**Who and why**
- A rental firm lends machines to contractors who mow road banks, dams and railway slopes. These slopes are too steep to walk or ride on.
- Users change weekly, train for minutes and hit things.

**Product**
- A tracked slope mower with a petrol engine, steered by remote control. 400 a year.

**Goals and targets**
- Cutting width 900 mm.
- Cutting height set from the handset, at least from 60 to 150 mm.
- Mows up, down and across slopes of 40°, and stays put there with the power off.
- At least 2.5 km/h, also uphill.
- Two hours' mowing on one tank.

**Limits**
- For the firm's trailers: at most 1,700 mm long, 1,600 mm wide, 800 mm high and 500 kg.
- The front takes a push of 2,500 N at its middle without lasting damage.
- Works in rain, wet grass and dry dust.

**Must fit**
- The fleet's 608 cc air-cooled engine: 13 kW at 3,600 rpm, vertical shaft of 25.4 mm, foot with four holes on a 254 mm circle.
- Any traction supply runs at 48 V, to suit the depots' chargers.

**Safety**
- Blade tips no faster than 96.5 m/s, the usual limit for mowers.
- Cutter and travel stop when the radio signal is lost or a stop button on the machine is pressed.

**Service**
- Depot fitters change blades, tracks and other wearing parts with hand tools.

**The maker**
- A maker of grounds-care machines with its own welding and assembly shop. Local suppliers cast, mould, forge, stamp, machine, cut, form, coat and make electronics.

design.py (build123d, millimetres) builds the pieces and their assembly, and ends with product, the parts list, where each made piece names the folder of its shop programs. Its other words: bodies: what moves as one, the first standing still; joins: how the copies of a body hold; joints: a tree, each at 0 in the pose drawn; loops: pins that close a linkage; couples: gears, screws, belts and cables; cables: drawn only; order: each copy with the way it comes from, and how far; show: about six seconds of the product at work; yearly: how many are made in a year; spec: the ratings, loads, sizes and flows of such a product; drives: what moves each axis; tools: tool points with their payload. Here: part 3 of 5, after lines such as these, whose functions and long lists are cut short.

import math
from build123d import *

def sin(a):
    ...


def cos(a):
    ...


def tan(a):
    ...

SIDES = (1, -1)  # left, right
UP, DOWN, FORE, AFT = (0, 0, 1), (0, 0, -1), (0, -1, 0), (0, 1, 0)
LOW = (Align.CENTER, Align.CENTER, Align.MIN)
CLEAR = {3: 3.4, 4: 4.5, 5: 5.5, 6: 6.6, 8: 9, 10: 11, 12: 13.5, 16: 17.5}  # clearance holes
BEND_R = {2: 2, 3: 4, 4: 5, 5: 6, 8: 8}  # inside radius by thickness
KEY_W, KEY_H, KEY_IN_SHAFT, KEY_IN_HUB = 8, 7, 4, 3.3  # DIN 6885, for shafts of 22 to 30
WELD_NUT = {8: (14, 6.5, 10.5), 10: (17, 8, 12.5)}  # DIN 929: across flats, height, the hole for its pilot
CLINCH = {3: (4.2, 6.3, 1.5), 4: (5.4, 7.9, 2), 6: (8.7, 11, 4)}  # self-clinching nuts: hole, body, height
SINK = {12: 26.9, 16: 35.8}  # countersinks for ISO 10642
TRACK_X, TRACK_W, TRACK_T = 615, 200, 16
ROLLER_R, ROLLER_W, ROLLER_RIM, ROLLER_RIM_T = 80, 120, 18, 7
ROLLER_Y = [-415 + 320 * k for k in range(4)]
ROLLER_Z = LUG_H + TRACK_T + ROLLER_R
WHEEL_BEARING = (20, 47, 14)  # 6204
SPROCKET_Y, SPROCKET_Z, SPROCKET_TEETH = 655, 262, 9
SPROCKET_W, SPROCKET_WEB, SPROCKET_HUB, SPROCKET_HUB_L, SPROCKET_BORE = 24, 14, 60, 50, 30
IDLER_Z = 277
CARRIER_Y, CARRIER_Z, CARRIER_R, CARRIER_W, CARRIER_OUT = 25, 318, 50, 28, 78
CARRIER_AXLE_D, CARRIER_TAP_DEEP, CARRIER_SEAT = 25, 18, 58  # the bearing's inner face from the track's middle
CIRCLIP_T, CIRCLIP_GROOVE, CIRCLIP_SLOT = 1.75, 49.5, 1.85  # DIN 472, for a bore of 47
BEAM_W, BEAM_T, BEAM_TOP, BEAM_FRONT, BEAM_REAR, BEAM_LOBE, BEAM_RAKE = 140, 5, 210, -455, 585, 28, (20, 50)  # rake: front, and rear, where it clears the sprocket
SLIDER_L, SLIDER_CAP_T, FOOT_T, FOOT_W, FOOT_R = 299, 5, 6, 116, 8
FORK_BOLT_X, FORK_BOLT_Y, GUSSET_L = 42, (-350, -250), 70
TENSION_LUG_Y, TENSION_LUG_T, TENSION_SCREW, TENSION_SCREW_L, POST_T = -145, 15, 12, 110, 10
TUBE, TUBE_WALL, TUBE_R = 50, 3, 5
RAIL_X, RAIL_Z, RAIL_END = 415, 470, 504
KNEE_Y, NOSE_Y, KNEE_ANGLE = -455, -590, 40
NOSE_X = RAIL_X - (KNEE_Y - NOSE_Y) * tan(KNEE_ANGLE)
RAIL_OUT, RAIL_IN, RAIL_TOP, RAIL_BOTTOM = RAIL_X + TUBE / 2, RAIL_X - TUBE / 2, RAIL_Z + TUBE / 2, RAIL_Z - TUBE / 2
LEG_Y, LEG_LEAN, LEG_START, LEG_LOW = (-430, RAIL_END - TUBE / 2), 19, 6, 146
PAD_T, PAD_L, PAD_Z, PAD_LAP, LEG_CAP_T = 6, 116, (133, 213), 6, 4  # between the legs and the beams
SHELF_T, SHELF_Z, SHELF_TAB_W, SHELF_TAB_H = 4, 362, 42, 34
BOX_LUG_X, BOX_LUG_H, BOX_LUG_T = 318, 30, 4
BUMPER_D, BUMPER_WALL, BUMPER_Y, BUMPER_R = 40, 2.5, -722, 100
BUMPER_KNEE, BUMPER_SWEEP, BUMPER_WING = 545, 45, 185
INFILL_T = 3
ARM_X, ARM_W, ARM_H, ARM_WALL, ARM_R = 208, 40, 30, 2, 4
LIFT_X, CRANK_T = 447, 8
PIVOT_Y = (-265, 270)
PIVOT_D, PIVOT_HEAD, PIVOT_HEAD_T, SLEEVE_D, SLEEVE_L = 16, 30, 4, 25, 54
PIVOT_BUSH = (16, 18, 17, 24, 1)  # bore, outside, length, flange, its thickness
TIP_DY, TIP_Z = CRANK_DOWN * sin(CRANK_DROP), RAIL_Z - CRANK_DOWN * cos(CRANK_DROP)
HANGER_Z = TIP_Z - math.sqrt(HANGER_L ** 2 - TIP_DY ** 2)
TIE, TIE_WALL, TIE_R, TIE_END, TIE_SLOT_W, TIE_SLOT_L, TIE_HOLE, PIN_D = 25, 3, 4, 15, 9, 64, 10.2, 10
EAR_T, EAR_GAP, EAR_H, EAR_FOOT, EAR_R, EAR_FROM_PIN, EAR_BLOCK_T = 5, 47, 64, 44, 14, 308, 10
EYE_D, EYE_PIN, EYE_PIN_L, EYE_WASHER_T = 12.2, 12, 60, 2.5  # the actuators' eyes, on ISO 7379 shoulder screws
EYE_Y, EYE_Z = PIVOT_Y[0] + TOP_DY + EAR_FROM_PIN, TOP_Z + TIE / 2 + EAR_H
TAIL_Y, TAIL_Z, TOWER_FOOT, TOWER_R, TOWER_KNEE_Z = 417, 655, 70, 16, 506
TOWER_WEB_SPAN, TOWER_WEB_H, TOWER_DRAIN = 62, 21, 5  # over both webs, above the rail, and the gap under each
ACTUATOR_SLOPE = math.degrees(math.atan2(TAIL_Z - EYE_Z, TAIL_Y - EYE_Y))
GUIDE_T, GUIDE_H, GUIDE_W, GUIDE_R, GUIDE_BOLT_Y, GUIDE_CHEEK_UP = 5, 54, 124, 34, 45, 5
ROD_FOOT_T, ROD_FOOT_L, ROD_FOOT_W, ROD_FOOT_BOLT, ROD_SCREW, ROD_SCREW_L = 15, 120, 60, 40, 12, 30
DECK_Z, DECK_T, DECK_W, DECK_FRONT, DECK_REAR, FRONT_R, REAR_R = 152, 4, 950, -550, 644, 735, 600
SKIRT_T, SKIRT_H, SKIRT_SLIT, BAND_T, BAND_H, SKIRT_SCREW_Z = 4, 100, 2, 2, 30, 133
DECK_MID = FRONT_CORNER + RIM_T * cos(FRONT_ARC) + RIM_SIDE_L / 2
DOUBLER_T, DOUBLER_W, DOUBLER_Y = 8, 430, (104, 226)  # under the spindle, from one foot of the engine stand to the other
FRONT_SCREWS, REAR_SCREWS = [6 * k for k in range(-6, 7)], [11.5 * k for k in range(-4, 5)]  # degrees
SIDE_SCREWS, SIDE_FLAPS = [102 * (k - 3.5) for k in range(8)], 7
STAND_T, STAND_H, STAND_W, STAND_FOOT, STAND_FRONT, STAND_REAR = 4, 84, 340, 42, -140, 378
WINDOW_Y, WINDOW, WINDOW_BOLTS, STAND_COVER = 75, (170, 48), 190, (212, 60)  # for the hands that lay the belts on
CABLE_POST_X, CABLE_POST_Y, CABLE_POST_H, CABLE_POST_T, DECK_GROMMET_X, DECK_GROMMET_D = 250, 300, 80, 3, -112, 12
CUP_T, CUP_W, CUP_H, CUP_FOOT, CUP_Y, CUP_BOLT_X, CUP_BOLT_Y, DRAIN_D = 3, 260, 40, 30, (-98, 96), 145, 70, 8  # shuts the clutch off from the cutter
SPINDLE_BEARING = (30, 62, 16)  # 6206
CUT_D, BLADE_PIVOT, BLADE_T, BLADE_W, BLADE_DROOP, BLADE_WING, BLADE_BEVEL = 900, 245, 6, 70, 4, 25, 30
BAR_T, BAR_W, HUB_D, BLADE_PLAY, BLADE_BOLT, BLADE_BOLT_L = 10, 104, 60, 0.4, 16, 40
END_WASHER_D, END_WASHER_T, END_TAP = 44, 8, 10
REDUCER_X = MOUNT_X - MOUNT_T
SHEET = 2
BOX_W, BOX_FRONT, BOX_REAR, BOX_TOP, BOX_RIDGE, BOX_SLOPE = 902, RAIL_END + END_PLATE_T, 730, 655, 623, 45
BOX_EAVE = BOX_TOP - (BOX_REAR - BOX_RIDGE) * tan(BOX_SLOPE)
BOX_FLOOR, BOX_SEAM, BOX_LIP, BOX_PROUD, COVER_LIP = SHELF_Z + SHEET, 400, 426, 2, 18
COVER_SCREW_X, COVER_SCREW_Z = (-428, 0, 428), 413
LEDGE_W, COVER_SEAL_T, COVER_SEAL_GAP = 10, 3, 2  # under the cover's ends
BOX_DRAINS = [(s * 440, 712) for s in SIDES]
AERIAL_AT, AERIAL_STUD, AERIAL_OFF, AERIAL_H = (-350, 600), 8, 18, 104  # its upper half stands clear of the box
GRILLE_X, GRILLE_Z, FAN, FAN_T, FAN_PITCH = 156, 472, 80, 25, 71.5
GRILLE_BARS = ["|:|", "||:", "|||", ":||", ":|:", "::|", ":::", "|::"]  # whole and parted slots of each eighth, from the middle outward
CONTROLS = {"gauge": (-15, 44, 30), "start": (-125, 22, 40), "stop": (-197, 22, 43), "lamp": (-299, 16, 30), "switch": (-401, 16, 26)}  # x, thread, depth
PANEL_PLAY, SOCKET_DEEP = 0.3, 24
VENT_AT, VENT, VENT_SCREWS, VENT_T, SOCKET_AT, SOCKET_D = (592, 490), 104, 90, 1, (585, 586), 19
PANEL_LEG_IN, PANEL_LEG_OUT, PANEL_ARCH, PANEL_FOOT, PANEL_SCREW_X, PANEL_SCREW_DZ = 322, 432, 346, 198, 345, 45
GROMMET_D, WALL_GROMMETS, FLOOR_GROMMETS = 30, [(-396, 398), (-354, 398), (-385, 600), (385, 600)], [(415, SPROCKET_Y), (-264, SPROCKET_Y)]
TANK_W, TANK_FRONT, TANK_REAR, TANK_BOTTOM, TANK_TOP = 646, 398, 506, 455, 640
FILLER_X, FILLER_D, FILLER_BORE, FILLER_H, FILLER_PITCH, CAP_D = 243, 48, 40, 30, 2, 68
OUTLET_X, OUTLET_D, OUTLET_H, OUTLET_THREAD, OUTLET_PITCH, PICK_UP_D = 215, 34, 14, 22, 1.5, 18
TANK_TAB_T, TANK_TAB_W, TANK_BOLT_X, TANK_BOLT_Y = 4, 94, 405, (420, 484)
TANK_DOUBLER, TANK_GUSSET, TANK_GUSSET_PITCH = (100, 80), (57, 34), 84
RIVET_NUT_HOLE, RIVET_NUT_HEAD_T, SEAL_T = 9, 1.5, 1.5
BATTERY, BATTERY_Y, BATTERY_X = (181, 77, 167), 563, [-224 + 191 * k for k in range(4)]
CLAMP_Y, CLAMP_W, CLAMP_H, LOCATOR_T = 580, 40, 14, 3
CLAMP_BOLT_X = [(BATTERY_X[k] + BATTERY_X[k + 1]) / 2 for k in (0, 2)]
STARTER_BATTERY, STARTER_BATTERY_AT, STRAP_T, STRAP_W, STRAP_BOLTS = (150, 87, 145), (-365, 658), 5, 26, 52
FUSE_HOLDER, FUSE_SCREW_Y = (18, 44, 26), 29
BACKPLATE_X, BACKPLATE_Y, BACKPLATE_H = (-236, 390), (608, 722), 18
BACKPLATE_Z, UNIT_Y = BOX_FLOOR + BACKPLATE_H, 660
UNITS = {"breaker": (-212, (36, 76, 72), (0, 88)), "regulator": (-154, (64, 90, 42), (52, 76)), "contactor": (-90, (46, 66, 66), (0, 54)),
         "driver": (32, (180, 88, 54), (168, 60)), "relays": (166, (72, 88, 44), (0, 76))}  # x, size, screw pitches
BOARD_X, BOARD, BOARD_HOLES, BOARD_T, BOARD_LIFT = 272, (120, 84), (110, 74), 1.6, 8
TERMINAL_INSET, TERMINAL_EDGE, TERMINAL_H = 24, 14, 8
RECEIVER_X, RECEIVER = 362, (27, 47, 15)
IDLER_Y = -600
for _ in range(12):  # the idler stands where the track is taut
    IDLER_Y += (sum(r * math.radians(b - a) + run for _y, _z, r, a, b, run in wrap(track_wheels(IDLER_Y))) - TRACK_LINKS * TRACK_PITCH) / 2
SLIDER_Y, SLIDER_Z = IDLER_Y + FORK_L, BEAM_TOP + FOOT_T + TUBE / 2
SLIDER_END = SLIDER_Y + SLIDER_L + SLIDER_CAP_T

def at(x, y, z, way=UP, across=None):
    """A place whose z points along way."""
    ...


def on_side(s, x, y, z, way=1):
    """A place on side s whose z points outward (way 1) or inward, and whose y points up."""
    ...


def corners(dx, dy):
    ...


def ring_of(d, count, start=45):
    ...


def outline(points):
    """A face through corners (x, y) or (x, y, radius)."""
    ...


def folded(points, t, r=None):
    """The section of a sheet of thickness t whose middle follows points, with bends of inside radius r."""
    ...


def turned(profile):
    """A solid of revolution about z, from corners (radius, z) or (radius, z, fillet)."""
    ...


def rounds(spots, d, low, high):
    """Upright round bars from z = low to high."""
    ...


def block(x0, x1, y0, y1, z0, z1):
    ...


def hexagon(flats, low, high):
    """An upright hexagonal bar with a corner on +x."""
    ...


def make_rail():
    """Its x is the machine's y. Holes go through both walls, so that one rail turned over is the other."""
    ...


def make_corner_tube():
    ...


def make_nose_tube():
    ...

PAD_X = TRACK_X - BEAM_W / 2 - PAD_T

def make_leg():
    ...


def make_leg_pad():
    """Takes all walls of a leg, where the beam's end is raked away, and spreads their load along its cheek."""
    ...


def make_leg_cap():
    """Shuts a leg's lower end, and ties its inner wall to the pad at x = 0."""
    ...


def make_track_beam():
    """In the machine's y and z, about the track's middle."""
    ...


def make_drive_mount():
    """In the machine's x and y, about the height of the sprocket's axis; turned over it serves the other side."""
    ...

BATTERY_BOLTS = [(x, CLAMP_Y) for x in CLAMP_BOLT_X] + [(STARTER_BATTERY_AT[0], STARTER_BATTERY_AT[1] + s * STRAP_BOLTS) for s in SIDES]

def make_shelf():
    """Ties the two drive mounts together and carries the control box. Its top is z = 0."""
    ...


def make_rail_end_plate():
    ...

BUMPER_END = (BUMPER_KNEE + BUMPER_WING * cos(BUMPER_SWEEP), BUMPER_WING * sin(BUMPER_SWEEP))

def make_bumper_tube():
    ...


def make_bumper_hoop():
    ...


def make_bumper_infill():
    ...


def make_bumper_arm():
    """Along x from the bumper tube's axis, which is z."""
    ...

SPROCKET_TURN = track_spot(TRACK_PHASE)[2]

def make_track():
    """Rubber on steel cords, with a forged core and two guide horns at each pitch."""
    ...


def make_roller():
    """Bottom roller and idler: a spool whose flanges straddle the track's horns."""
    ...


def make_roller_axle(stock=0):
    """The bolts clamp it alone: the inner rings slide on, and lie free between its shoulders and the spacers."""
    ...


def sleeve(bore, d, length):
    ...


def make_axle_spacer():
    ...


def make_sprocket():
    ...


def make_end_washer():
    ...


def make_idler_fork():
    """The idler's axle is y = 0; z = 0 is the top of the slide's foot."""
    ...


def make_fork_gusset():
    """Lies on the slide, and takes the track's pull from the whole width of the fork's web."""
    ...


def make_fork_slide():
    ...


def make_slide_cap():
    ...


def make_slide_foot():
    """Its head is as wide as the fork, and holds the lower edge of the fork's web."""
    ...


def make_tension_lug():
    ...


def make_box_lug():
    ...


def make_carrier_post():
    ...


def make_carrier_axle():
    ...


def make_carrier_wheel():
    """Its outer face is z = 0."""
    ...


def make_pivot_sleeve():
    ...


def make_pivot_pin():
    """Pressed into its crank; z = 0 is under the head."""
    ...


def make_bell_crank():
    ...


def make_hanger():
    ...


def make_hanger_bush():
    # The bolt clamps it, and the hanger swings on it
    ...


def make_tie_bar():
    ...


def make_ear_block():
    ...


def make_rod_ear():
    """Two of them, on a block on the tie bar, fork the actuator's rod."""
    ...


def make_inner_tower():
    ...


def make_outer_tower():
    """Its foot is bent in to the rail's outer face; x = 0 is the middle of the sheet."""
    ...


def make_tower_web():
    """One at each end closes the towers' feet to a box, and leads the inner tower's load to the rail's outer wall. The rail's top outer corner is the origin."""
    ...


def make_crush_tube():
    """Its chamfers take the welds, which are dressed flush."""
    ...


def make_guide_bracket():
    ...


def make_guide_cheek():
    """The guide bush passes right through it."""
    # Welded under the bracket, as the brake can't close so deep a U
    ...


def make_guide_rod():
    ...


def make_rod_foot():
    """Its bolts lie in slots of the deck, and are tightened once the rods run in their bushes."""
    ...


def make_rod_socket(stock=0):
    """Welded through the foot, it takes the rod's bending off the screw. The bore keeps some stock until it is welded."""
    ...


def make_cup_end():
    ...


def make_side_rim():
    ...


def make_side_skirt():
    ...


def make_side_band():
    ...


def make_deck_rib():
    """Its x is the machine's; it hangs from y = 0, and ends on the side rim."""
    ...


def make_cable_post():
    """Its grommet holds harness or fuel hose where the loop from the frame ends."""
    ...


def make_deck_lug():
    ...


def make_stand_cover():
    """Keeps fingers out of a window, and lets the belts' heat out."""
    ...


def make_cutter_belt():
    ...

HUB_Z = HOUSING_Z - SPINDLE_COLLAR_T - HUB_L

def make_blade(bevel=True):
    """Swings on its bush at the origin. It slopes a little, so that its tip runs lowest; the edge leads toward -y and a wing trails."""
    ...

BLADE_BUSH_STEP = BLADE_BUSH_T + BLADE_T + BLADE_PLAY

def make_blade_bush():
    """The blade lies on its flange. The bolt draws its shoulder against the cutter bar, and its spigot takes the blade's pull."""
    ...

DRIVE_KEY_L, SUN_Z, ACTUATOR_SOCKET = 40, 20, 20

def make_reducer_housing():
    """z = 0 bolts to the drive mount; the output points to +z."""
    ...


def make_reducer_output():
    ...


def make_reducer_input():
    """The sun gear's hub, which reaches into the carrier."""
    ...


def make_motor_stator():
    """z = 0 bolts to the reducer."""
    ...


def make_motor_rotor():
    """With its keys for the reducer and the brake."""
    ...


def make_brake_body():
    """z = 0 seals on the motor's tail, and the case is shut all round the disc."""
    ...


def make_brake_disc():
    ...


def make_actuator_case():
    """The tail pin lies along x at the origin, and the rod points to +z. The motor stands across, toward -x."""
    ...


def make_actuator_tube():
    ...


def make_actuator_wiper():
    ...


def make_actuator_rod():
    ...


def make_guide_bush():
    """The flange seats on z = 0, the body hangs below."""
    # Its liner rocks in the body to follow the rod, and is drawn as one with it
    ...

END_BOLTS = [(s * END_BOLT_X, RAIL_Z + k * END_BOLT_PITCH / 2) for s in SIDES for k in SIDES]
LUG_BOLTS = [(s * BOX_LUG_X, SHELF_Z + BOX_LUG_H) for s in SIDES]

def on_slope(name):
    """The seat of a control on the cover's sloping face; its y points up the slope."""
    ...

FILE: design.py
def make_box_tray():
    """Front wall, floor and rear lip."""
    front, low, rear = BOX_FRONT + SHEET / 2, SHELF_Z + SHEET / 2, BOX_REAR - 1.5 * SHEET
    with BuildPart() as tray:
        with BuildSketch(Plane.YZ):
            add(folded([(front, BOX_TOP - SHEET), (front, low), (rear, low), (rear, BOX_LIP)], SHEET))
        extrude(amount=BOX_W / 2, both=True)
        for y, spots, d in ((front, END_BOLTS, CLEAR[8]), (front, LUG_BOLTS, WELD_NUT[8][2]), (front, WALL_GROMMETS, GROMMET_D), (front, [AERIAL_AT], AERIAL_STUD + PANEL_PLAY),
                            (rear, [(x, COVER_SCREW_Z) for x in COVER_SCREW_X], CLINCH[6][0])):
            with BuildSketch(Plane.XZ.offset(-y)):
                with Locations(spots):
                    Circle(d / 2)
            extrude(amount=SHEET, both=True, mode=Mode.SUBTRACT)
        add(rounds(BATTERY_BOLTS, CLEAR[8], SHELF_Z, BOX_FLOOR) + rounds(FLOOR_GROMMETS, GROMMET_D, SHELF_Z, BOX_FLOOR) + rounds(BOX_DRAINS, DRAIN_D, SHELF_Z, BOX_FLOOR), mode=Mode.SUBTRACT)
    return tray.part


def make_box_side():
    """In the machine's y and z; it stands a little proud of the cover."""
    p, more = BOX_PROUD, BOX_PROUD * tan(BOX_SLOPE / 2)
    with BuildPart() as side:
        with BuildSketch():
            add(outline([(BOX_FRONT, SHELF_Z), (BOX_REAR + p, SHELF_Z, 2), (BOX_REAR + p, BOX_EAVE + more, 4), (BOX_RIDGE + more, BOX_TOP + p, 4), (BOX_FRONT, BOX_TOP + p, 2)]))
            with Locations(VENT_AT):
                RectangleRounded(VENT - 28, VENT - 28, 5, mode=Mode.SUBTRACT)
                with Locations(corners(VENT_SCREWS, VENT_SCREWS)):
                    Circle(CLEAR[4] / 2, mode=Mode.SUBTRACT)
            with Locations(SOCKET_AT):
                Circle((SOCKET_D + PANEL_PLAY) / 2, mode=Mode.SUBTRACT)
        extrude(amount=SHEET)
    return side.part


def under_cover(gap, t, r):
    """A strip of thickness t that follows the cover's underside at that gap; it is LEDGE_W wide, from x = 0 on."""
    deep = SHEET + gap + t / 2
    inset = deep * tan(BOX_SLOPE / 2)
    with BuildPart() as strip:
        with BuildSketch(Plane.YZ):
            add(folded([(BOX_FRONT + SHEET, BOX_TOP - deep), (BOX_RIDGE - inset, BOX_TOP - deep), (BOX_REAR - deep, BOX_EAVE - inset), (BOX_REAR - deep, BOX_LIP)], t, r))
        extrude(amount=LEDGE_W)
    return strip.part


def make_box_ledge():
    """Welded along a side, it carries the seal under the cover's end."""
    return under_cover(COVER_SEAL_GAP, SHEET, BEND_R[SHEET])


def make_cover_seal():
    """As it is stuck on: the cover squeezes it by a third."""
    return under_cover(COVER_SEAL_GAP - COVER_SEAL_T, COVER_SEAL_T, BEND_R[SHEET] + SHEET)


def make_vent_plate():
    with BuildPart() as plate:
        with BuildSketch():
            RectangleRounded(VENT, VENT, 4)
            with GridLocations(8, 8, 9, 9):
                Circle(5 / 2, mode=Mode.SUBTRACT)
            with Locations(corners(VENT_SCREWS, VENT_SCREWS)):
                Circle(CLEAR[4] / 2, mode=Mode.SUBTRACT)
        extrude(amount=VENT_T)
    return plate.part


def make_box_cover():
    """Hooks over the front wall and is screwed to the rear lip."""
    inset, top, rear = SHEET / 2 * tan(BOX_SLOPE / 2), BOX_TOP - SHEET / 2, BOX_REAR - SHEET / 2
    with BuildSketch() as grille:
        for k, bars in enumerate(GRILLE_BARS):
            for r, bar in zip((21, 28, 35), bars):
                length = 2 * (r - 2) * tan(22.5) - 3
                with Locations(Rot(0, 0, 45 * k) * Pos(r, 0)):
                    Rectangle(4, length)
                    if bar == ":":
                        Rectangle(4, 2.5, mode=Mode.SUBTRACT)
        with PolarLocations(0, 4):
            SlotArc(CenterArc((0, 0), 15, 10, 70), 2.4)
        with PolarLocations(0, 2):
            SlotArc(CenterArc((0, 6), 6, 160, 110), 2.4)
            with Locations((0, 6)):
                Circle(1.5)
        with Locations(corners(FAN_PITCH, FAN_PITCH)):
            Circle(CLEAR[4] / 2)
    with BuildPart() as cover:
        with BuildSketch(Plane.YZ):
            add(folded([(BOX_FRONT - SHEET / 2 - 1, BOX_TOP - COVER_LIP), (BOX_FRONT - SHEET / 2 - 1, top), (BOX_RIDGE - inset, top), (rear, BOX_EAVE - inset), (rear, BOX_SEAM + 1)], SHEET))
        extrude(amount=BOX_W / 2 - 0.5, both=True)
        with BuildSketch(Plane.XZ.offset(-rear)):
            with Locations([(s * GRILLE_X, GRILLE_Z) for s in SIDES]):
                add(grille.sketch)
            with Locations([(x, COVER_SCREW_Z) for x in COVER_SCREW_X]):
                Circle(CLEAR[6] / 2)
        extrude(amount=SHEET, both=True, mode=Mode.SUBTRACT)
        for name, (_x, d, _deep) in CONTROLS.items():
            with Locations(on_slope(name)):
                Cylinder((d + PANEL_PLAY) / 2, 4 * SHEET, mode=Mode.SUBTRACT)
    return cover.part


def make_rear_panel():
    """In the machine's x and z. Its legs shield the motors and reducers."""
    half = [(PANEL_LEG_IN - 12, PANEL_ARCH, 10), (PANEL_LEG_IN, PANEL_FOOT, 5), (PANEL_LEG_OUT, PANEL_FOOT, 5), (PANEL_LEG_OUT, PANEL_ARCH, 20), (BOX_W / 2 - 0.5, BOX_SEAM - 16, 10), (BOX_W / 2 - 0.5, BOX_SEAM)]
    with BuildPart() as panel:
        with BuildSketch():
            add(outline(half + [(-p[0], *p[1:]) for p in half[::-1]]))
            with Locations([(x, SPROCKET_Z + z) for x, z in corners(2 * PANEL_SCREW_X, 2 * PANEL_SCREW_DZ)]):
                Circle(CLEAR[8] / 2, mode=Mode.SUBTRACT)
        extrude(amount=SHEET)
    return panel.part


UNIT_SCREWS = [(x + u, UNIT_Y + v) for x, _size, pitches in UNITS.values() for u, v in corners(*pitches)]
BOARD_SUPPORTS = corners(*BOARD_HOLES) + corners(0, BOARD_HOLES[1])
BOARD_SCREWS = [(BOARD_X + u, UNIT_Y + v) for u, v in BOARD_SUPPORTS]


def make_backplate():
    """Its top is z = 0."""
    front, rear = BACKPLATE_Y[0] + SHEET / 2, BACKPLATE_Y[1] - SHEET / 2
    with BuildPart() as plate:
        with BuildSketch(Plane.YZ.offset(BACKPLATE_X[0])):
            add(folded([(front, -BACKPLATE_H), (front, -SHEET / 2), (rear, -SHEET / 2), (rear, -BACKPLATE_H)], SHEET))
        extrude(amount=BACKPLATE_X[1] - BACKPLATE_X[0])
        add(rounds(UNIT_SCREWS, CLINCH[4][0], -SHEET, 0) + rounds(BOARD_SCREWS, CLINCH[3][0], -SHEET, 0), mode=Mode.SUBTRACT)
    return plate.part


def make_battery_locator():
    """Welded to the floor: a window for each battery."""
    half, front, rear, x, y = BOX_W / 2 - 1, BOX_FRONT + 5, BACKPLATE_Y[0] - 1, *STARTER_BATTERY_AT
    step = x + STARTER_BATTERY[0] / 2 + 7
    with BuildPart() as locator:
        with BuildSketch():
            add(outline([(-half, front, 2), (half, front, 2), (half, rear, 2), (step, rear, 3), (step, y + STRAP_BOLTS + 10, 2), (-half, y + STRAP_BOLTS + 10, 2)]))
            with Locations([(u, BATTERY_Y) for u in BATTERY_X]):
                RectangleRounded(BATTERY[0] + 1, BATTERY[1] + 1, 3, mode=Mode.SUBTRACT)
            with Locations([(u, CLAMP_Y) for u in CLAMP_BOLT_X]):
                Rectangle(16, 12, mode=Mode.SUBTRACT)
            with Locations(STARTER_BATTERY_AT):
                RectangleRounded(STARTER_BATTERY[0] + 1, STARTER_BATTERY[1] + 1, 3, mode=Mode.SUBTRACT)
            with Locations(BATTERY_BOLTS[2:]):
                Circle(CLEAR[8] / 2, mode=Mode.SUBTRACT)
            with Locations(BOX_DRAINS[1]):
                Circle(DRAIN_D / 2, mode=Mode.SUBTRACT)
        extrude(amount=LOCATOR_T)
    return locator.part


def make_battery_clamp():
    half = (CLAMP_W - SHEET) / 2
    with BuildPart() as clamp:
        with BuildSketch(Plane.YZ.offset(BATTERY_X[0] - 40)):
            add(folded([(-half, CLAMP_H), (-half, SHEET / 2), (half, SHEET / 2), (half, CLAMP_H)], SHEET))
        extrude(amount=BATTERY_X[-1] - BATTERY_X[0] + 80)
        add(rounds([(x, 0) for x in CLAMP_BOLT_X], CLEAR[8], 0, SHEET), mode=Mode.SUBTRACT)
    return clamp.part


def make_battery_strap():
    with BuildPart() as strap:
        with BuildSketch():
            SlotCenterToCenter(2 * STRAP_BOLTS, STRAP_W, rotation=90)
            with GridLocations(0, 2 * STRAP_BOLTS, 1, 2):
                Circle(CLEAR[8] / 2, mode=Mode.SUBTRACT)
            with Locations((0, FUSE_SCREW_Y)):
                Circle(4 / 2, mode=Mode.SUBTRACT)
        extrude(amount=STRAP_T)
    return strap.part


def make_control_board():
    with BuildPart() as board:
        with BuildSketch():
            Rectangle(*BOARD)
            with Locations(BOARD_SUPPORTS):
                Circle(3.2 / 2, mode=Mode.SUBTRACT)
        extrude(amount=BOARD_T)
    return board.part


TANK_Y = (TANK_FRONT + TANK_REAR) / 2
TANK_TAB_X = TANK_W / 2 + SHEET + TANK_TAB_T


def make_tank_top():
    """Top and front wall."""
    with BuildPart() as shell:
        with BuildSketch(Plane.YZ):
            add(folded([(TANK_FRONT + SHEET / 2, TANK_BOTTOM), (TANK_FRONT + SHEET / 2, TANK_TOP - SHEET / 2), (TANK_REAR, TANK_TOP - SHEET / 2)], SHEET))
        extrude(amount=TANK_W / 2, both=True)
        add(rounds([(FILLER_X, TANK_Y)], FILLER_BORE + 4.3, TANK_TOP - SHEET, TANK_TOP), mode=Mode.SUBTRACT)
    return shell.part


def make_tank_bottom():
    """Floor and rear wall."""
    with BuildPart() as shell:
        with BuildSketch(Plane.YZ):
            add(folded([(TANK_FRONT + SHEET, TANK_BOTTOM + SHEET / 2), (TANK_REAR - SHEET / 2, TANK_BOTTOM + SHEET / 2), (TANK_REAR - SHEET / 2, TANK_TOP - SHEET)], SHEET))
        extrude(amount=TANK_W / 2, both=True)
        add(rounds([(OUTLET_X, TANK_Y)], OUTLET_D - 5.7, TANK_BOTTOM, TANK_BOTTOM + SHEET), mode=Mode.SUBTRACT)
    return shell.part


def make_tank_end():
    r = BEND_R[SHEET] + SHEET
    with BuildPart() as end:
        with BuildSketch():
            add(outline([(TANK_FRONT, TANK_BOTTOM), (TANK_REAR, TANK_BOTTOM, r), (TANK_REAR, TANK_TOP), (TANK_FRONT, TANK_TOP, r)]))
        extrude(amount=SHEET)
    return end.part


def make_tank_doubler():
    """Tab and gussets are welded to it, not to the wall that holds the fuel."""
    with BuildPart() as doubler:
        with BuildSketch():
            RectangleRounded(*TANK_DOUBLER, 4, align=(Align.CENTER, Align.MIN))
        extrude(amount=TANK_TAB_T)
    return doubler.part


def make_tank_tab():
    with BuildPart() as tab:
        with BuildSketch():
            add(outline([(TANK_TAB_X, -TANK_TAB_W / 2), (TANK_BOLT_X + 11, -TANK_TAB_W / 2, 5), (TANK_BOLT_X + 11, TANK_TAB_W / 2, 5), (TANK_TAB_X, TANK_TAB_W / 2)]))
            with Locations([(TANK_BOLT_X, y - TANK_Y) for y in TANK_BOLT_Y]):
                Circle(CLEAR[6] / 2, mode=Mode.SUBTRACT)
        extrude(amount=TANK_TAB_T)
    return tab.part


def make_tank_gusset():
    """It hangs from the tab at y = 0, against the doubler at x = 0."""
    reach, deep = TANK_GUSSET
    with BuildPart() as gusset:
        with BuildSketch():
            add(outline([(0, 0), (0, -deep), (8, -deep), (reach, -6), (reach, 0)]))
        extrude(amount=TANK_TAB_T)
    return gusset.part


FILLER_THREAD_L, FILLER_RELIEF = 12, 5


def make_filler_neck():
    """Seats on the tank's top at z = 0; M48 x 2 for the cap."""
    bore, r, low = FILLER_BORE / 2, FILLER_D / 2, FILLER_H - FILLER_THREAD_L
    return turned([(bore, -SHEET), (bore + 2, -SHEET), (bore + 2, 0), (r, 0), (r, low - FILLER_RELIEF), (r - 1.5, low - FILLER_RELIEF), (r - 1.5, low), (r, low), (r, FILLER_H - 1.5), (r - 1.5, FILLER_H), (bore, FILLER_H)])


def make_outlet_boss():
    """Seats under the tank's floor at z = 0. M22 x 1.5 for the fuel outlet: the pick-up goes in through it, on its hose."""
    bore, r = OUTLET_THREAD / 2, OUTLET_D / 2
    return turned([(bore, -SHEET), (r - 3, -SHEET), (r - 3, 0), (r, 0), (r, OUTLET_H - 0.5), (r - 0.5, OUTLET_H), (bore, OUTLET_H)])


# ---------------------------------------------------------------- Electrics and fittings: bought


def make_filler_cap():
    """Its seal lies on z = 0."""
    with BuildPart() as cap:
        add(turned([(FILLER_D / 2, -FILLER_THREAD_L), (CAP_D / 2 - 4, -FILLER_THREAD_L), (CAP_D / 2, -6), (CAP_D / 2, 10, 4), (14, 16), (14, 19), (0, 19), (0, 0), (FILLER_D / 2, 0)]))
        with Locations([(x, y, 0) for x, y in ring_of(CAP_D + 6, 10)]):
            Cylinder(5, 30, mode=Mode.SUBTRACT)
        with Locations((0, 0, 19)):
            Box(10, 2, 8, mode=Mode.SUBTRACT)  # keyhole
    return cap.part


OUTLET_TAILS, PICK_UP_H = (-30, 26), 44


def make_fuel_outlet():
    """Its hexagon presses the sealing ring on z = 0; a hose tail at each end."""
    with BuildPart() as outlet:
        add(hexagon(27, 0, 10))
        add(rounds([(0, 0)], OUTLET_THREAD, -12, 0) + rounds([(0, 0)], 7, *OUTLET_TAILS))
        add(rounds([(0, 0)], 4, *OUTLET_TAILS), mode=Mode.SUBTRACT)
    return outlet.part


def make_pick_up():
    """Slides to the tank's low end on a slope."""
    return turned([(0, 0), (PICK_UP_D / 2, 0, 2), (PICK_UP_D / 2, 30, 2), (3.5, 30), (3.5, PICK_UP_H), (2, PICK_UP_H), (2, 4), (0, 4)])


def battery(size):
    with BuildPart() as part:
        Box(*size, align=LOW)
        fillet(part.edges().filter_by(Axis.Z), 4)
        with Locations([(s * (size[0] / 2 - TERMINAL_INSET), TERMINAL_EDGE - size[1] / 2, size[2]) for s in SIDES]):
            Cylinder(7, TERMINAL_H, align=LOW)  # M6 terminals
    return part.part


def make_drive_battery():
    return battery(BATTERY)


def make_starter_battery():
    return battery(STARTER_BATTERY)


def unit(name, inset):
    """A housing on a foot with screw holes; inset leaves the screws free."""
    _x, (w, d, h), pitches = UNITS[name]
    with BuildPart() as part:
        Box(w, max(d, pitches[1] + 10), 3, align=LOW)
        Box(w - inset[0], d - inset[1], h, align=LOW)
        add(rounds(corners(*pitches), CLEAR[4], 0, 3), mode=Mode.SUBTRACT)
    return part.part


def make_regulator():
    _x, (w, d, h), _pitches = UNITS["regulator"]
    with BuildPart() as part:
        add(unit("regulator", (0, 28)))
        with Locations((0, 0, h)):
            with Locations([(8 * k, 0) for k in range(-2, 4)]):
                Box(4, d, 30, mode=Mode.SUBTRACT)  # fins
        add(rounds([(-26, s * 15) for s in SIDES], 8, h, h + 10))  # the studs of its shunt
    return part.part


def make_breaker():
    """Two poles, on its piece of 35 mm rail."""
    _x, (w, d, h), _pitches = UNITS["breaker"]
    with BuildPart() as part:
        add(unit("breaker", (0, 0)))
        add([block(-w, w, s * 41 - 18, s * 41 + 18, h - 22, h) for s in SIDES], mode=Mode.SUBTRACT)
        add(block(-w / 2 + 3, w / 2 - 3, -2, 8, h, h + 9))  # toggle
    return part.part


def make_contactor():
    _x, (_w, _d, h), _pitches = UNITS["contactor"]
    with BuildPart() as part:
        add(unit("contactor", (0, 26)))
        add(rounds(corners(26, 0), 8, h, h + 12))  # main studs
    return part.part


def make_motor_driver():
    _x, (w, d, h), _pitches = UNITS["driver"]
    with BuildPart() as part:
        add(unit("driver", (26, 0)))
        with BuildSketch(Plane.XY.offset(h)):
            for r in (30, 22, 14):  # fan guard
                Circle(r)
                Circle(r - 5, mode=Mode.SUBTRACT)
        extrude(amount=-3, mode=Mode.SUBTRACT)
        add([block(s * 62 - 10, s * 62 + 10, -36, 36, h, h + 10) for s in SIDES])  # plug-in terminals
    return part.part


def make_relay_block():
    _x, (_w, _d, h), _pitches = UNITS["relays"]
    with BuildPart() as part:
        add(unit("relays", (0, 24)))
        with Locations((-8, 0, h)):
            with GridLocations(27, 16, 2, 4):
                Box(23, 15, 24, align=LOW)  # plug-in relays
        add(block(22, 34, -30, 30, h, h + 10))  # terminal strip
    return part.part


def make_fuse_holder():
    with BuildPart() as part:
        Box(*FUSE_HOLDER, align=LOW)
        fillet(part.edges().filter_by(Axis.Z), 3)
        with BuildSketch():
            SlotCenterPoint((0, FUSE_SCREW_Y / 2), (0, FUSE_SCREW_Y), 12)
            with Locations((0, FUSE_SCREW_Y)):
                Circle(CLEAR[4] / 2, mode=Mode.SUBTRACT)
        extrude(amount=3.5)
    return part.part


def make_receiver():
    with BuildPart() as part:
        Box(*RECEIVER, align=LOW)
        fillet(part.edges().filter_by(Axis.Z), 2)
    return part.part


def make_aerial():
    """Its elbow seats on z = 0, with the stud through the wall; the whip points along y."""
    with BuildPart() as aerial:
        add(turned([(0, -12), (AERIAL_STUD / 2, -12), (AERIAL_STUD / 2, 0), (7, 0), (7, 8), (5.5, 8), (5.5, AERIAL_OFF + 7, 2), (0, AERIAL_OFF + 7)]))
        with Locations(at(0, 0, AERIAL_OFF, AFT)):
            add(turned([(0, 0), (5, 0), (5, 24), (3.5, AERIAL_H, 3), (0, AERIAL_H)]))
    return aerial.part


def make_fan_frame():
    """z = 0 lies against the wall."""
    with BuildPart() as frame:
        with BuildSketch():
            RectangleRounded(FAN, FAN, 4)
            Circle(FAN / 2 - 1.8, mode=Mode.SUBTRACT)
            with Locations(corners(FAN_PITCH, FAN_PITCH)):
                Circle(4.3 / 2, mode=Mode.SUBTRACT)
        extrude(amount=FAN_T)
        with BuildSketch():
            Circle(17.5)
            Rectangle(FAN - 1, 4)
            Rectangle(4, FAN - 1)
        extrude(amount=3)
        add(rounds([(0, 0)], 8, 3, 16))
    return frame.part


def make_fan_rotor():
    with BuildPart() as rotor:
        add(rounds([(0, 0)], 35, 3.2, FAN_T - 1))
        with Locations((0, 0, FAN_T / 2 + 1.5)):
            with PolarLocations(26, 7):
                Box(19, 22, 1.2, rotation=(48, 0, 0))
        add(rounds([(0, 0)], 8.1, 3, 16.1), mode=Mode.SUBTRACT)
    return rotor.part


def panel_fitting(head, high, barrel, deep, square=False):
    """Seats on z = 0, with its barrel through the panel."""
    with BuildPart() as part:
        with BuildSketch():
            RectangleRounded(head, head, 3) if square else Circle(head / 2)
        extrude(amount=high)
        fillet(part.edges().group_by(Axis.Z)[-1], min(high / 3, 2))
        add(rounds([(0, 0)], barrel, -deep, 0))
    return part.part


PANEL_NUT = {8: (11, 2.5), 16: (19, 2.5), 19: (22, 2.5), 22: (26, 2.5), 44: (50, 4)}  # across flats, height


def panel_nut(d):
    flats, high = PANEL_NUT[d]
    with BuildPart() as nut:
        with BuildSketch():
            RegularPolygon(flats / 2, 6, major_radius=False)
            Circle(d / 2, mode=Mode.SUBTRACT)
        extrude(amount=high)
    return nut.part


def make_gauge():
    with BuildPart() as gauge:
        add(panel_fitting(54, 5, *CONTROLS["gauge"][1:]))
        with Locations((0, 0, 5)):
            Box(36, 14, 2, mode=Mode.SUBTRACT)  # display
    return gauge.part


def make_stop_guard():
    """A yellow shroud, open to the top and bottom of the slope."""
    with BuildPart() as guard:
        with BuildSketch():
            SlotOverall(72, 44, rotation=90)
            Circle((CONTROLS["stop"][1] + PANEL_PLAY) / 2, mode=Mode.SUBTRACT)
        extrude(amount=34)
        with BuildSketch(Plane.XY.offset(SHEET)):
            SlotOverall(66, 38, rotation=90)
        extrude(amount=34, mode=Mode.SUBTRACT)
        with BuildSketch(Plane.YZ):
            for s in SIDES:
                add(outline([(s * 10, 36), (s * 38, 12), (s * 38, 36)]))
        extrude(amount=30, both=True, mode=Mode.SUBTRACT)
    return guard.part


def make_stop_button():
    _x, d, deep = CONTROLS["stop"]
    return turned([(0, -deep - SHEET), (d / 2, -deep - SHEET), (d / 2, 0), (14.75, 0), (14.75, 11), (9, 11), (9, 18), (15, 18), (15, 33, 8), (0, 33)])


def rubber_grommet(hole, bore, t, d, flange):
    """The panel reaches from z = 0 down; the tapered lip is pushed through it."""
    return turned([(bore / 2, flange, 0.2 * flange), (d / 2, flange, 0.6 * flange), (d / 2, 0), (hole / 2, 0), (hole / 2, -t), (hole / 2 + 0.8, -t), (hole / 2 - 0.8, -t - flange), (bore / 2, -t - flange, 0.2 * flange)])


def make_tube_plug():
    """Its three thin ribs bend in the tube's bore."""
    r, bore = BUMPER_D / 2, BUMPER_D / 2 - BUMPER_WALL
    ribs = [p for z in (-4, -8, -12) for p in ((bore - 1.5, z), (bore + 0.35, z), (bore - 1.5, z - 1.2))]
    return turned([(0, 2.5), (r, 2.5, 1.5), (r, 0), (bore - 1.5, 0), *ribs, (bore - 2.7, -13.2), (bore - 2.7, 1.3), (0, 1.3)])


# ---------------------------------------------------------------- Standard parts

FLANGE_HEAD = {6: (10, 6.6, 14.2, 1.1), 8: (13, 8.1, 18, 1.2), 10: (15, 9.2, 22.3, 1.5), 12: (16, 11.5, 26.6, 1.8)}  # DIN 6921: across flats, height, flange, its edge
FLANGE_NUT = {8: (13, 8, 17.9, 1.2), 10: (15, 10, 21.8, 1.5), 16: (24, 16, 34.5, 2.4)}  # DIN 6923


def hex_head(flats, high, flange=0, edge=0):
    with BuildPart() as head:
        with BuildSketch():
            RegularPolygon(flats / 2, 6, major_radius=False)
        extrude(amount=high)
        Cone(0.475 * flats + 1.732 * high, 0.475 * flats, high, align=LOW, mode=Mode.INTERSECT)
        if flange:
            add(turned([(0, 0), (flange / 2, 0), (flange / 2, edge), (flats / 2 - 0.5, edge + 0.22 * (flange - flats)), (0, edge + 0.22 * (flange - flats))]))
    return head.part


def screw(head, d, length, key=0):
    """The head bears on z = 0; key is the size of a hexagon socket."""
    with BuildPart() as part:
        add(head)
        add(turned([(0, 0), (d / 2, 0), (d / 2, 0.6 - length), (d / 2 - 0.6, -length), (0, -length)]))
        if key:
            with BuildSketch(Plane.XY.offset(head.bounding_box().max.Z)):
                RegularPolygon(key / 2, 6, major_radius=False)
            extrude(amount=-0.55 * key, mode=Mode.SUBTRACT)
    return part.part


def bored(body, d):
    with BuildPart() as part:
        add(body)
        Hole(d / 2)
    return part.part


def flange_bolt(d, length):
    return screw(hex_head(*FLANGE_HEAD[d]), d, length)


def flange_nut(d):
    return bored(hex_head(*FLANGE_NUT[d]), d)


def weld_nut(d):
    """Its face lies on z = 0, with its pilot in the sheet."""
    flats, high, hole = WELD_NUT[d]
    with BuildPart() as nut:
        add([hex_head(flats, high), *rounds([(0, 0)], hole - 0.1, -0.9, 0)])
        Hole(d / 2)
    return nut.part


def nylon_nut(d):
    """ISO 10511."""
    flats, high, collar = {4: (7, 3.2, 5), 8: (13, 6.8, 9.2)}[d]
    with BuildPart() as nut:
        add(hex_head(flats, high))
        add(turned([(0, high), (0.47 * flats, high), (0.4 * flats, collar), (0, collar)]))
        Hole(d / 2)
    return nut.part


def make_shoulder_screw():
    """ISO 7379, M10: the shoulder's end is z = 0."""
    r, top = EYE_PIN / 2 - 0.01, EYE_PIN_L + 8
    with BuildPart() as part:
        add(turned([(0, -16), (4.2, -16), (5, -15.2), (5, -3), (4, -3), (4, 0), (r, 0), (r, EYE_PIN_L), (9, EYE_PIN_L), (9, top - 0.8), (8.2, top), (0, top)]))
        with BuildSketch(Plane.XY.offset(top)):
            RegularPolygon(3, 6, major_radius=False)
        extrude(amount=-4.9, mode=Mode.SUBTRACT)
    return part.part


def button_screw(d, length):
    r, high = {3: (2.85, 1.65), 4: (3.8, 2.2), 8: (7, 4.4)}[d]
    return screw(turned([(0, 0), (r, 0), (r, 0.15 * high), (0.88 * r, 0.45 * high), (0.45 * r, high), (0, high)]), d, length, {3: 2, 4: 2.5, 8: 5}[d])


def cap_screw(d, length):
    r = {5: 4.25, 8: 6.5}[d]
    return screw(turned([(0, 0), (r, 0), (r, 0.9 * d), (0.9 * r, d), (0, d)]), d, length, {5: 4, 8: 6}[d])


def countersunk_screw(d, length):
    r, head, key = d / 2, SINK[d] / 2, {12: 8, 16: 10}[d]
    with BuildPart() as part:
        add(turned([(0, 0), (head, 0), (r, r - head), (r, 1.2 - length), (r - 1.2, -length), (0, -length)]))
        add(hexagon(key, -0.54 * key, 0), mode=Mode.SUBTRACT)
    return part.part


def bearing_rings(size):
    """Inner and outer ring; the outer one carries the seals."""
    bore, d, w = size
    land = bore + 0.32 * (d - bore)
    return sleeve(bore, land, w), turned([(land / 2 + 0.3, 0.3), (d / 2 - 4, 0.3), (d / 2 - 4, 0), (d / 2, 0), (d / 2, w), (d / 2 - 4, w), (d / 2 - 4, w - 0.3), (land / 2 + 0.3, w - 0.3)])


def parallel_key(d, width, high, deep, length):
    """In its seat on the +x side of a shaft of diameter d."""
    with BuildPart() as key:
        with BuildSketch(Plane.YZ.offset(d / 2 - deep)):
            SlotOverall(length, width, rotation=90)
        extrude(amount=high)
    return key.part


def make_pivot_bush():
    bore, d, length, flange, t = PIVOT_BUSH
    return turned([(bore / 2, t), (flange / 2, t), (flange / 2, 0), (d / 2, 0), (d / 2, t - length + 0.6), (d / 2 - 0.3, t - length), (bore / 2, t - length)])


TIE_CLIP, TIE_WASHER_T = 30.5, 2


def make_tie_pin():
    """ISO 2341 B 10 x 35, its cross hole along y."""
    with BuildPart() as pin:
        add(turned([(0, 4), (8, 4), (9, 3), (9, 0), (PIN_D / 2, 0), (PIN_D / 2, -33), (PIN_D / 2 - 1, -35), (0, -35)]))
        with Locations((0, 0, -TIE_CLIP)):
            Cylinder(3.2 / 2, 2 * PIN_D, rotation=(90, 0, 0), mode=Mode.SUBTRACT)
    return pin.part


def r_clip(wire, length, pin):
    """The pin runs along z, and the straight leg along x."""
    grip, loop, bend, y = (pin + wire) / 2 + 0.05, 2.4 * wire, 2 * wire, 3.2 * wire
    x = math.sqrt((grip + bend) ** 2 - y ** 2)
    back = -x - math.sqrt((bend + loop) ** 2 - (y - loop) ** 2)
    f, g, tip = loop / (loop + bend), grip / (grip + bend), length + back - loop - wire / 2
    with BuildPart() as clip:
        with BuildLine() as path:
            Line((tip, 0), (back, 0))
            a = TangentArc((back, 0), (back + f * (-x - back), loop + f * (y - loop)), tangent=(-1, 0))
            b = TangentArc(a @ 1, (-g * x, g * y), tangent=a % 1)
            c = TangentArc(b @ 1, (g * x, g * y), tangent=b % 1)
            TangentArc(c @ 1, (x + 0.77 * bend, y - 0.64 * bend), tangent=c % 1)
        with BuildSketch(Plane((tip, 0, 0), z_dir=(-1, 0, 0))):
            Circle(wire / 2)
        sweep(path=path.line)
    return clip.part


def make_circlip():
    """Sprung into its groove; the ring thins toward its lugs."""
    r, lugs = CIRCLIP_GROOVE / 2, [(s * 6.2, -19.9) for s in SIDES]
    with BuildPart() as ring:
        with BuildSketch():
            Circle(r)
            with Locations((0, -0.9)):
                Circle(r - 3.5, mode=Mode.SUBTRACT)
            with Locations(lugs):
                Circle(2.5)
            Rectangle(7.3, 2 * r, align=(Align.CENTER, Align.MAX), mode=Mode.SUBTRACT)
            with Locations(lugs):
                Circle(1.25, mode=Mode.SUBTRACT)
        extrude(amount=CIRCLIP_T)
    return ring.part


def clinch_nut(d):
    hole, body, high = CLINCH[d]
    return turned([(d / 2, -0.9), (hole / 2, -0.9), (hole / 2, 0), (body / 2, 0), (body / 2, high), (d / 2, high)])


def make_rivet_nut():
    """M6; its head seats on z = 0."""
    r = RIVET_NUT_HOLE / 2 - 0.05
    return turned([(3.6, RIVET_NUT_HEAD_T), (6.5, RIVET_NUT_HEAD_T), (6.5, 0), (r, 0), (r, -13.6), (r - 0.4, -14), (3, -14), (3, -7.5), (3.6, -7.5)])


# ---------------------------------------------------------------- Places

WHEELS = [(s, y, z) for s in SIDES for y, z in [(y, ROLLER_Z) for y in ROLLER_Y] + [(IDLER_Y, IDLER_Z)]]  # four rollers and the idler, left then right
WHEEL_ENDS = [(s, k, y, z) for s, y, z in WHEELS for k in SIDES]
CARRIER_ENDS = [(s, k) for s in SIDES for k in SIDES]
CRANKS = [(s, y) for s in SIDES for y in PIVOT_Y]
HANGER_PINS = [(s, y + dy, z) for s, y in CRANKS for dy, z in ((TIP_DY, TIP_Z), (0, HANGER_Z))]
FORK_BOLTS = [(s * TRACK_X + k * FORK_BOLT_X, y) for s in SIDES for k in SIDES for y in FORK_BOLT_Y]
ACTUATOR_PINS = [(s, y, z) for s in SIDES for y, z in ((TAIL_Y, TAIL_Z), (EYE_Y, EYE_Z))]
ROD_WAY = (0, -cos(ACTUATOR_SLOPE), -sin(ACTUATOR_SLOPE))
RIM_TOP, BAND_OUT = DECK_Z - DECK_T, SKIRT_T + BAND_T
DECK_ENDS = [Location((0, DECK_FRONT + FRONT_R, RIM_TOP)), Location((0, DECK_REAR - REAR_R, RIM_TOP), (0, 0, 180))]
SKIRT_SCREWS = [end * at((r + BAND_OUT) * sin(a), -(r + BAND_OUT) * cos(a), SKIRT_SCREW_Z - RIM_TOP, (sin(a), -cos(a), 0), UP) for end, r, screws in zip(DECK_ENDS, (FRONT_R, REAR_R), (FRONT_SCREWS, REAR_SCREWS)) for a in screws]
SKIRT_SCREWS += [on_side(s, DECK_W / 2 + BAND_OUT, DECK_MID + y, SKIRT_SCREW_Z) for s in SIDES for y in SIDE_SCREWS]
FAN_SCREWS = [(s * GRILLE_X + x, GRILLE_Z + z) for s in SIDES for x, z in corners(FAN_PITCH, FAN_PITCH)]
STRAP_TOP, CABLE_POST_Z = BOX_FLOOR + STARTER_BATTERY[2] + STRAP_T, DECK_Z + CABLE_POST_H
EYE_PIN_END = LIFT_X + EAR_GAP / 2 + EAR_T + EYE_WASHER_T - EYE_PIN_L
BLADE_Z, BLADE_BUSH_Z = HUB_Z - BLADE_T - BLADE_PLAY / 2, HUB_Z - BLADE_BUSH_STEP
PAD_Y = [y + s * ((PAD_L - TUBE) / 2 - PAD_LAP) for y, s in zip(LEG_Y, SIDES)]
CUP_Z, DOUBLER_Z, WINDOW_Z = RIM_TOP - CUP_H, RIM_TOP - DOUBLER_T, DECK_Z + STAND_H / 2
WINDOW_SCREWS = [(s, WINDOW_Y + k * WINDOW_BOLTS / 2) for s in SIDES for k in SIDES]

LEDGE_X, RESISTOR_Z = (BOX_W / 2 - LEDGE_W, -BOX_W / 2), SHELF_Z - SHELF_T - WELD_NUT[8][1]


def across(s, y, z, x, k=1):
    """On a wheel's axis, x from the middle of track s toward side k, and pointing that way."""
    return at(s * TRACK_X + k * x, y, z, (k, 0, 0), (0, k, 0))


def upright(x, y, z=0):
    """For a flat piece that is drawn in the machine's y and z, and has its thickness from x on, toward +x."""
    return at(x, y, z, (1, 0, 0), (0, 1, 0))


def sprocket_axis(s, x):
    """On the sprocket's axis, pointing outward, with x in a gap between two teeth."""
    return at(s * x, SPROCKET_Y, SPROCKET_Z, (s, 0, 0), (0, cos(SPROCKET_TURN), sin(SPROCKET_TURN)))


def actuator_place(s):
    """The right actuator is the left one turned over, so that both motors point inward."""
    return at(s * LIFT_X, TAIL_Y, TAIL_Z, ROD_WAY, (s, 0, 0))


if __name__ == "__main__":
    rail, corner, leg, beam, mount, end_plate, arm = make_rail(), make_corner_tube(), make_leg(), make_track_beam(), make_drive_mount(), make_rail_end_plate(), make_bumper_arm()
    track, roller, axle, spacer, sprocket, end_washer = make_track(), make_roller(), make_roller_axle(), make_axle_spacer(), make_sprocket(), make_end_washer()
    fork, slide, slide_cap, slide_foot, tension_lug = make_idler_fork(), make_fork_slide(), make_slide_cap(), make_slide_foot(), make_tension_lug()
    gusset, circlip, rivet_nut = make_fork_gusset(), make_circlip(), make_rivet_nut()
    leg_pad, leg_cap, box_lug, rod_socket, stand_cover, cup_end = make_leg_pad(), make_leg_cap(), make_box_lug(), make_rod_socket(), make_stand_cover(), make_cup_end()
    post, carrier_axle, carrier_wheel, plug = make_carrier_post(), make_carrier_axle(), make_carrier_wheel(), make_tube_plug()
    pivot_sleeve, pivot_bush, pivot_pin, crank, hanger, hanger_bush = make_pivot_sleeve(), make_pivot_bush(), make_pivot_pin(), make_bell_crank(), make_hanger(), make_hanger_bush()
    tie_bar, tie_pin, ear, inner_tower, outer_tower = make_tie_bar(), make_tie_pin(), make_rod_ear(), make_inner_tower(), make_outer_tower()
    bracket, cheek, guide_bush, rod, rod_foot, rod_screw = make_guide_bracket(), make_guide_cheek(), make_guide_bush(), make_guide_rod(), make_rod_foot(), countersunk_screw(ROD_SCREW, ROD_SCREW_L)
    side_rim, side_skirt, side_band = make_side_rim(), make_side_skirt(), make_side_band()
    deck_lug, rib, cable_post, cutter_belt, blade, blade_bush = make_deck_lug(), make_deck_rib(), make_cable_post(), make_cutter_belt(), make_blade(), make_blade_bush()
    reducer, reducer_output, reducer_input, stator, rotor, brake, brake_disc = make_reducer_housing(), make_reducer_output(), make_reducer_input(), make_motor_stator(), make_motor_rotor(), make_brake_body(), make_brake_disc()
    actuator_case, actuator_tube, actuator_wiper, actuator_rod = make_actuator_case(), make_actuator_tube(), make_actuator_wiper(), make_actuator_rod()
    ear_block, tower_web, eye_pin, crush_tube = make_ear_block(), make_tower_web(), make_shoulder_screw(), make_crush_tube()
    box_side, ledge, cover_seal, vent = make_box_side(), make_box_ledge(), make_cover_seal(), make_vent_plate()
    tank_end, tank_doubler, tank_tab, tank_gusset = make_tank_end(), make_tank_doubler(), make_tank_tab(), make_tank_gusset()
    grommet, post_grommet = [rubber_grommet(GROMMET_D, 24, t, 37, 2.2) for t in (SHEET, CABLE_POST_T)]
    drive_battery, fan_frame, fan_rotor = make_drive_battery(), make_fan_frame(), make_fan_rotor()
    wheel_inner, wheel_outer = bearing_rings(WHEEL_BEARING)
    spindle_inner, spindle_outer = bearing_rings(SPINDLE_BEARING)
    bolt = {size: flange_bolt(*size) for size in ((6, 12), (6, 20), (8, 12), (8, 16), (8, 20), (8, 25), (8, 30), (10, 20), (10, 25), (10, 30), (10, 35), (10, 70), (12, 25))}
    nut, nyloc, clinch, welded = {d: flange_nut(d) for d in FLANGE_NUT}, {d: nylon_nut(d) for d in (4, 8)}, {d: clinch_nut(d) for d in CLINCH}, {d: weld_nut(d) for d in WELD_NUT}
    skirt_screw, unit_screw, vent_screw, fan_screw, board_screw = [button_screw(*size) for size in ((8, 20), (4, 8), (4, 10), (4, 35), (3, 16))]
    end_bolt, clamp_bolt, strap_bolt = screw(hex_head(16, 6.4), END_TAP, 30), screw(hex_head(13, 5.3), 8, 190), screw(hex_head(13, 5.3), 8, 170)
    bush_screw, brake_screw, motor_screw = cap_screw(5, 8), cap_screw(5, 50), cap_screw(8, 25)
    tension_screw, tension_nut = screw(hex_head(18, 7.5), TENSION_SCREW, TENSION_SCREW_L), bored(hex_head(18, 10.8), TENSION_SCREW)
    pivot_washer, eye_washer, tie_washer, carrier_washer, board_spacer = sleeve(17, 30, 3), sleeve(13, 24, EYE_WASHER_T), sleeve(10.5, 20, TIE_WASHER_T), sleeve(8.4, 24, 2), sleeve(3.2, 6, BOARD_LIFT)
    pivot_clip, tie_clip = r_clip(3.2, 60, PIVOT_D), r_clip(2.5, 42, PIN_D)
    drive_key, blade_bolt = parallel_key(SPROCKET_BORE, KEY_W, KEY_H, KEY_IN_SHAFT, DRIVE_KEY_L), countersunk_screw(BLADE_BOLT, BLADE_BOLT_L)

    assembly = Compound(children=[
        *[at(s * RAIL_X, 0, RAIL_Z, (0, 0, s), AFT) * rail for s in SIDES],  # Rail
        *[at(s * NOSE_X, NOSE_Y, RAIL_Z, (0, 0, s), (s * sin(KNEE_ANGLE), cos(KNEE_ANGLE), 0)) * corner for s in SIDES],  # Corner tube
        Location((0, NOSE_Y, RAIL_Z)) * make_nose_tube(),  # Nose tube-1
        *[at(s * (RAIL_OUT - TUBE / 2 * cos(LEG_LEAN)), y, RAIL_TOP - TUBE / 2 * sin(LEG_LEAN), (0, -s, 0), (s * sin(LEG_LEAN), 0, -cos(LEG_LEAN))) * leg for s in SIDES for y in LEG_Y],  # Leg
        *[on_side(s, PAD_X, y, PAD_Z[0]) * leg_pad for s in SIDES for y in PAD_Y],  # Leg pad
        *[at(s * PAD_X, y, LEG_LOW - LEG_CAP_T, UP, (s, 0, 0)) * leg_cap for s in SIDES for y in LEG_Y],  # Leg cap
        *[Location((s * TRACK_X, 0, 0)) * beam for s in SIDES],  # Track beam
        *[at(0, 0, SPROCKET_Z, (0, 0, s), (s, 0, 0)) * mount for s in SIDES],  # Drive mount
        Location((0, 0, SHELF_Z)) * make_shelf(),  # Shelf-1
        *[at(s * BOX_LUG_X, BOX_FRONT, SHELF_Z, FORE) * box_lug for s in SIDES],  # Box lug
        *[at(0, RAIL_END, RAIL_Z, AFT, (s, 0, 0)) * end_plate for s in SIDES],  # Rail end plate
        *[at(s * ARM_X, BUMPER_Y, RAIL_Z, (1, 0, 0), AFT) * arm for s in SIDES],  # Bumper arm
        Location((0, BUMPER_Y, RAIL_Z)) * make_bumper_tube(),  # Bumper tube-1
        Location((0, BUMPER_Y, RAIL_Z)) * make_bumper_hoop(),  # Bumper hoop-1
        at(0, BUMPER_Y + INFILL_T / 2, RAIL_Z, FORE) * make_bumper_infill(),  # Bumper infill-1
        *[at(s * BUMPER_END[0], BUMPER_Y + BUMPER_END[1], RAIL_Z, (s * cos(BUMPER_SWEEP), sin(BUMPER_SWEEP), 0), UP) * plug for s in SIDES],  # Tube plug
        *[at(s * TRACK_X, TENSION_LUG_Y + TENSION_LUG_T / 2, BEAM_TOP, FORE) * tension_lug for s in SIDES],  # Tension lug
        *[upright(s * TRACK_X - POST_T / 2, CARRIER_Y, BEAM_TOP) * post for s in SIDES],  # Carrier post
        *[across(s, CARRIER_Y, CARRIER_Z, 0) * carrier_axle for s in SIDES],  # Carrier axle
        *[on_side(s, RAIL_X, y, RAIL_Z) * pivot_sleeve for s, y in CRANKS],  # Pivot sleeve
        *[on_side(s, RAIL_IN, k * GUIDE_BOLT_Y, RAIL_Z) * crush_tube for s in SIDES for k in SIDES],  # Crush tube
        *[on_side(s, LIFT_X - EAR_GAP / 2 - EAR_T, TAIL_Y, TAIL_Z) * inner_tower for s in SIDES],  # Inner tower
        *[at(s * (LIFT_X + (EAR_GAP + EAR_T) / 2), TAIL_Y, TAIL_Z, UP, (s, 0, 0)) * outer_tower for s in SIDES],  # Outer tower
        *[at(s * RAIL_OUT, TAIL_Y + k * (TOWER_WEB_SPAN - EAR_T) / 2 + s * EAR_T / 2, RAIL_TOP, (0, -s, 0), (s, 0, 0)) * tower_web for s in SIDES for k in SIDES],  # Tower web
        *[at(s * TANK_BOLT_X, y, RAIL_TOP) * rivet_nut for s in SIDES for y in TANK_BOLT_Y],  # Rivet nut

        *[Location((s * TRACK_X, 0, 0)) * track for s in SIDES],  # Track
        *[across(s, y, z, 0) * roller for s, y, z in WHEELS],  # Roller
        *[across(s, y, z, 0) * axle for s, y, z in WHEELS],  # Roller axle
        *[across(s, y, z, ROLLER_W / 2 - WHEEL_BEARING[2], k) * wheel_inner for s, k, y, z in WHEEL_ENDS],  # Roller bearing inner ring
        *[across(s, y, z, ROLLER_W / 2 - WHEEL_BEARING[2], k) * wheel_outer for s, k, y, z in WHEEL_ENDS],  # Roller bearing outer ring
        *[across(s, y, z, ROLLER_W / 2, k) * spacer for s, k, y, z in WHEEL_ENDS],  # Axle spacer
        *[across(s, y, z, BEAM_W / 2, k) * bolt[12, 25] for s, k, y, z in WHEEL_ENDS],  # Axle bolt
        *[across(s, CARRIER_Y, CARRIER_Z, CARRIER_OUT, k) * carrier_wheel for s, k in CARRIER_ENDS],  # Carrier wheel
        *[across(s, CARRIER_Y, CARRIER_Z, CARRIER_SEAT, k) * wheel_inner for s, k in CARRIER_ENDS],  # Carrier bearing inner ring
        *[across(s, CARRIER_Y, CARRIER_Z, CARRIER_SEAT, k) * wheel_outer for s, k in CARRIER_ENDS],  # Carrier bearing outer ring
        *[across(s, CARRIER_Y, CARRIER_Z, CARRIER_SEAT + WHEEL_BEARING[2], k) * circlip for s, k in CARRIER_ENDS],  # Carrier circlip
        *[across(s, CARRIER_Y, CARRIER_Z, CARRIER_SEAT + WHEEL_BEARING[2], k) * carrier_washer for s, k in CARRIER_ENDS],  # Carrier washer
        *[across(s, CARRIER_Y, CARRIER_Z, CARRIER_SEAT + WHEEL_BEARING[2] + 2, k) * bolt[8, 16] for s, k in CARRIER_ENDS],  # Carrier bolt
        *[Location((s * TRACK_X, IDLER_Y, BEAM_TOP + FOOT_T)) * fork for s in SIDES],  # Idler fork
        *[at(s * TRACK_X, SLIDER_Y, SLIDER_Z, UP, AFT) * slide for s in SIDES],  # Fork slide
        *[Location((s * TRACK_X, SLIDER_Y, SLIDER_Z + TUBE / 2)) * gusset for s in SIDES],  # Fork gusset
        *[at(s * TRACK_X, SLIDER_END, SLIDER_Z, FORE) * slide_cap for s in SIDES],  # Slide cap
        *[Location((s * TRACK_X, 0, BEAM_TOP)) * slide_foot for s in SIDES],  # Slide foot
        *[at(x, y, BEAM_TOP + FOOT_T) * bolt[10, 25] for x, y in FORK_BOLTS],  # Fork bolt
        *[at(x, y, BEAM_TOP - BEAM_T, DOWN) * welded[10] for x, y in FORK_BOLTS],  # Fork nut
        *[at(s * TRACK_X, SLIDER_END + TENSION_SCREW_L, SLIDER_Z, AFT) * tension_screw for s in SIDES],  # Tension screw
        *[at(s * TRACK_X, TENSION_LUG_Y + TENSION_LUG_T / 2, SLIDER_Z, AFT) * tension_nut for s in SIDES],  # Tension nut

        *[sprocket_axis(s, TRACK_X) * sprocket for s in SIDES],  # Sprocket
        *[sprocket_axis(s, TRACK_X) * drive_key for s in SIDES],  # Sprocket key
        *[sprocket_axis(s, TRACK_X + SPROCKET_HUB_L / 2) * end_washer for s in SIDES],  # Sprocket washer
        *[sprocket_axis(s, TRACK_X + SPROCKET_HUB_L / 2 + END_WASHER_T) * end_bolt for s in SIDES],  # Sprocket bolt
        *[on_side(s, REDUCER_X, SPROCKET_Y, SPROCKET_Z) * reducer for s in SIDES],  # Reducer housing
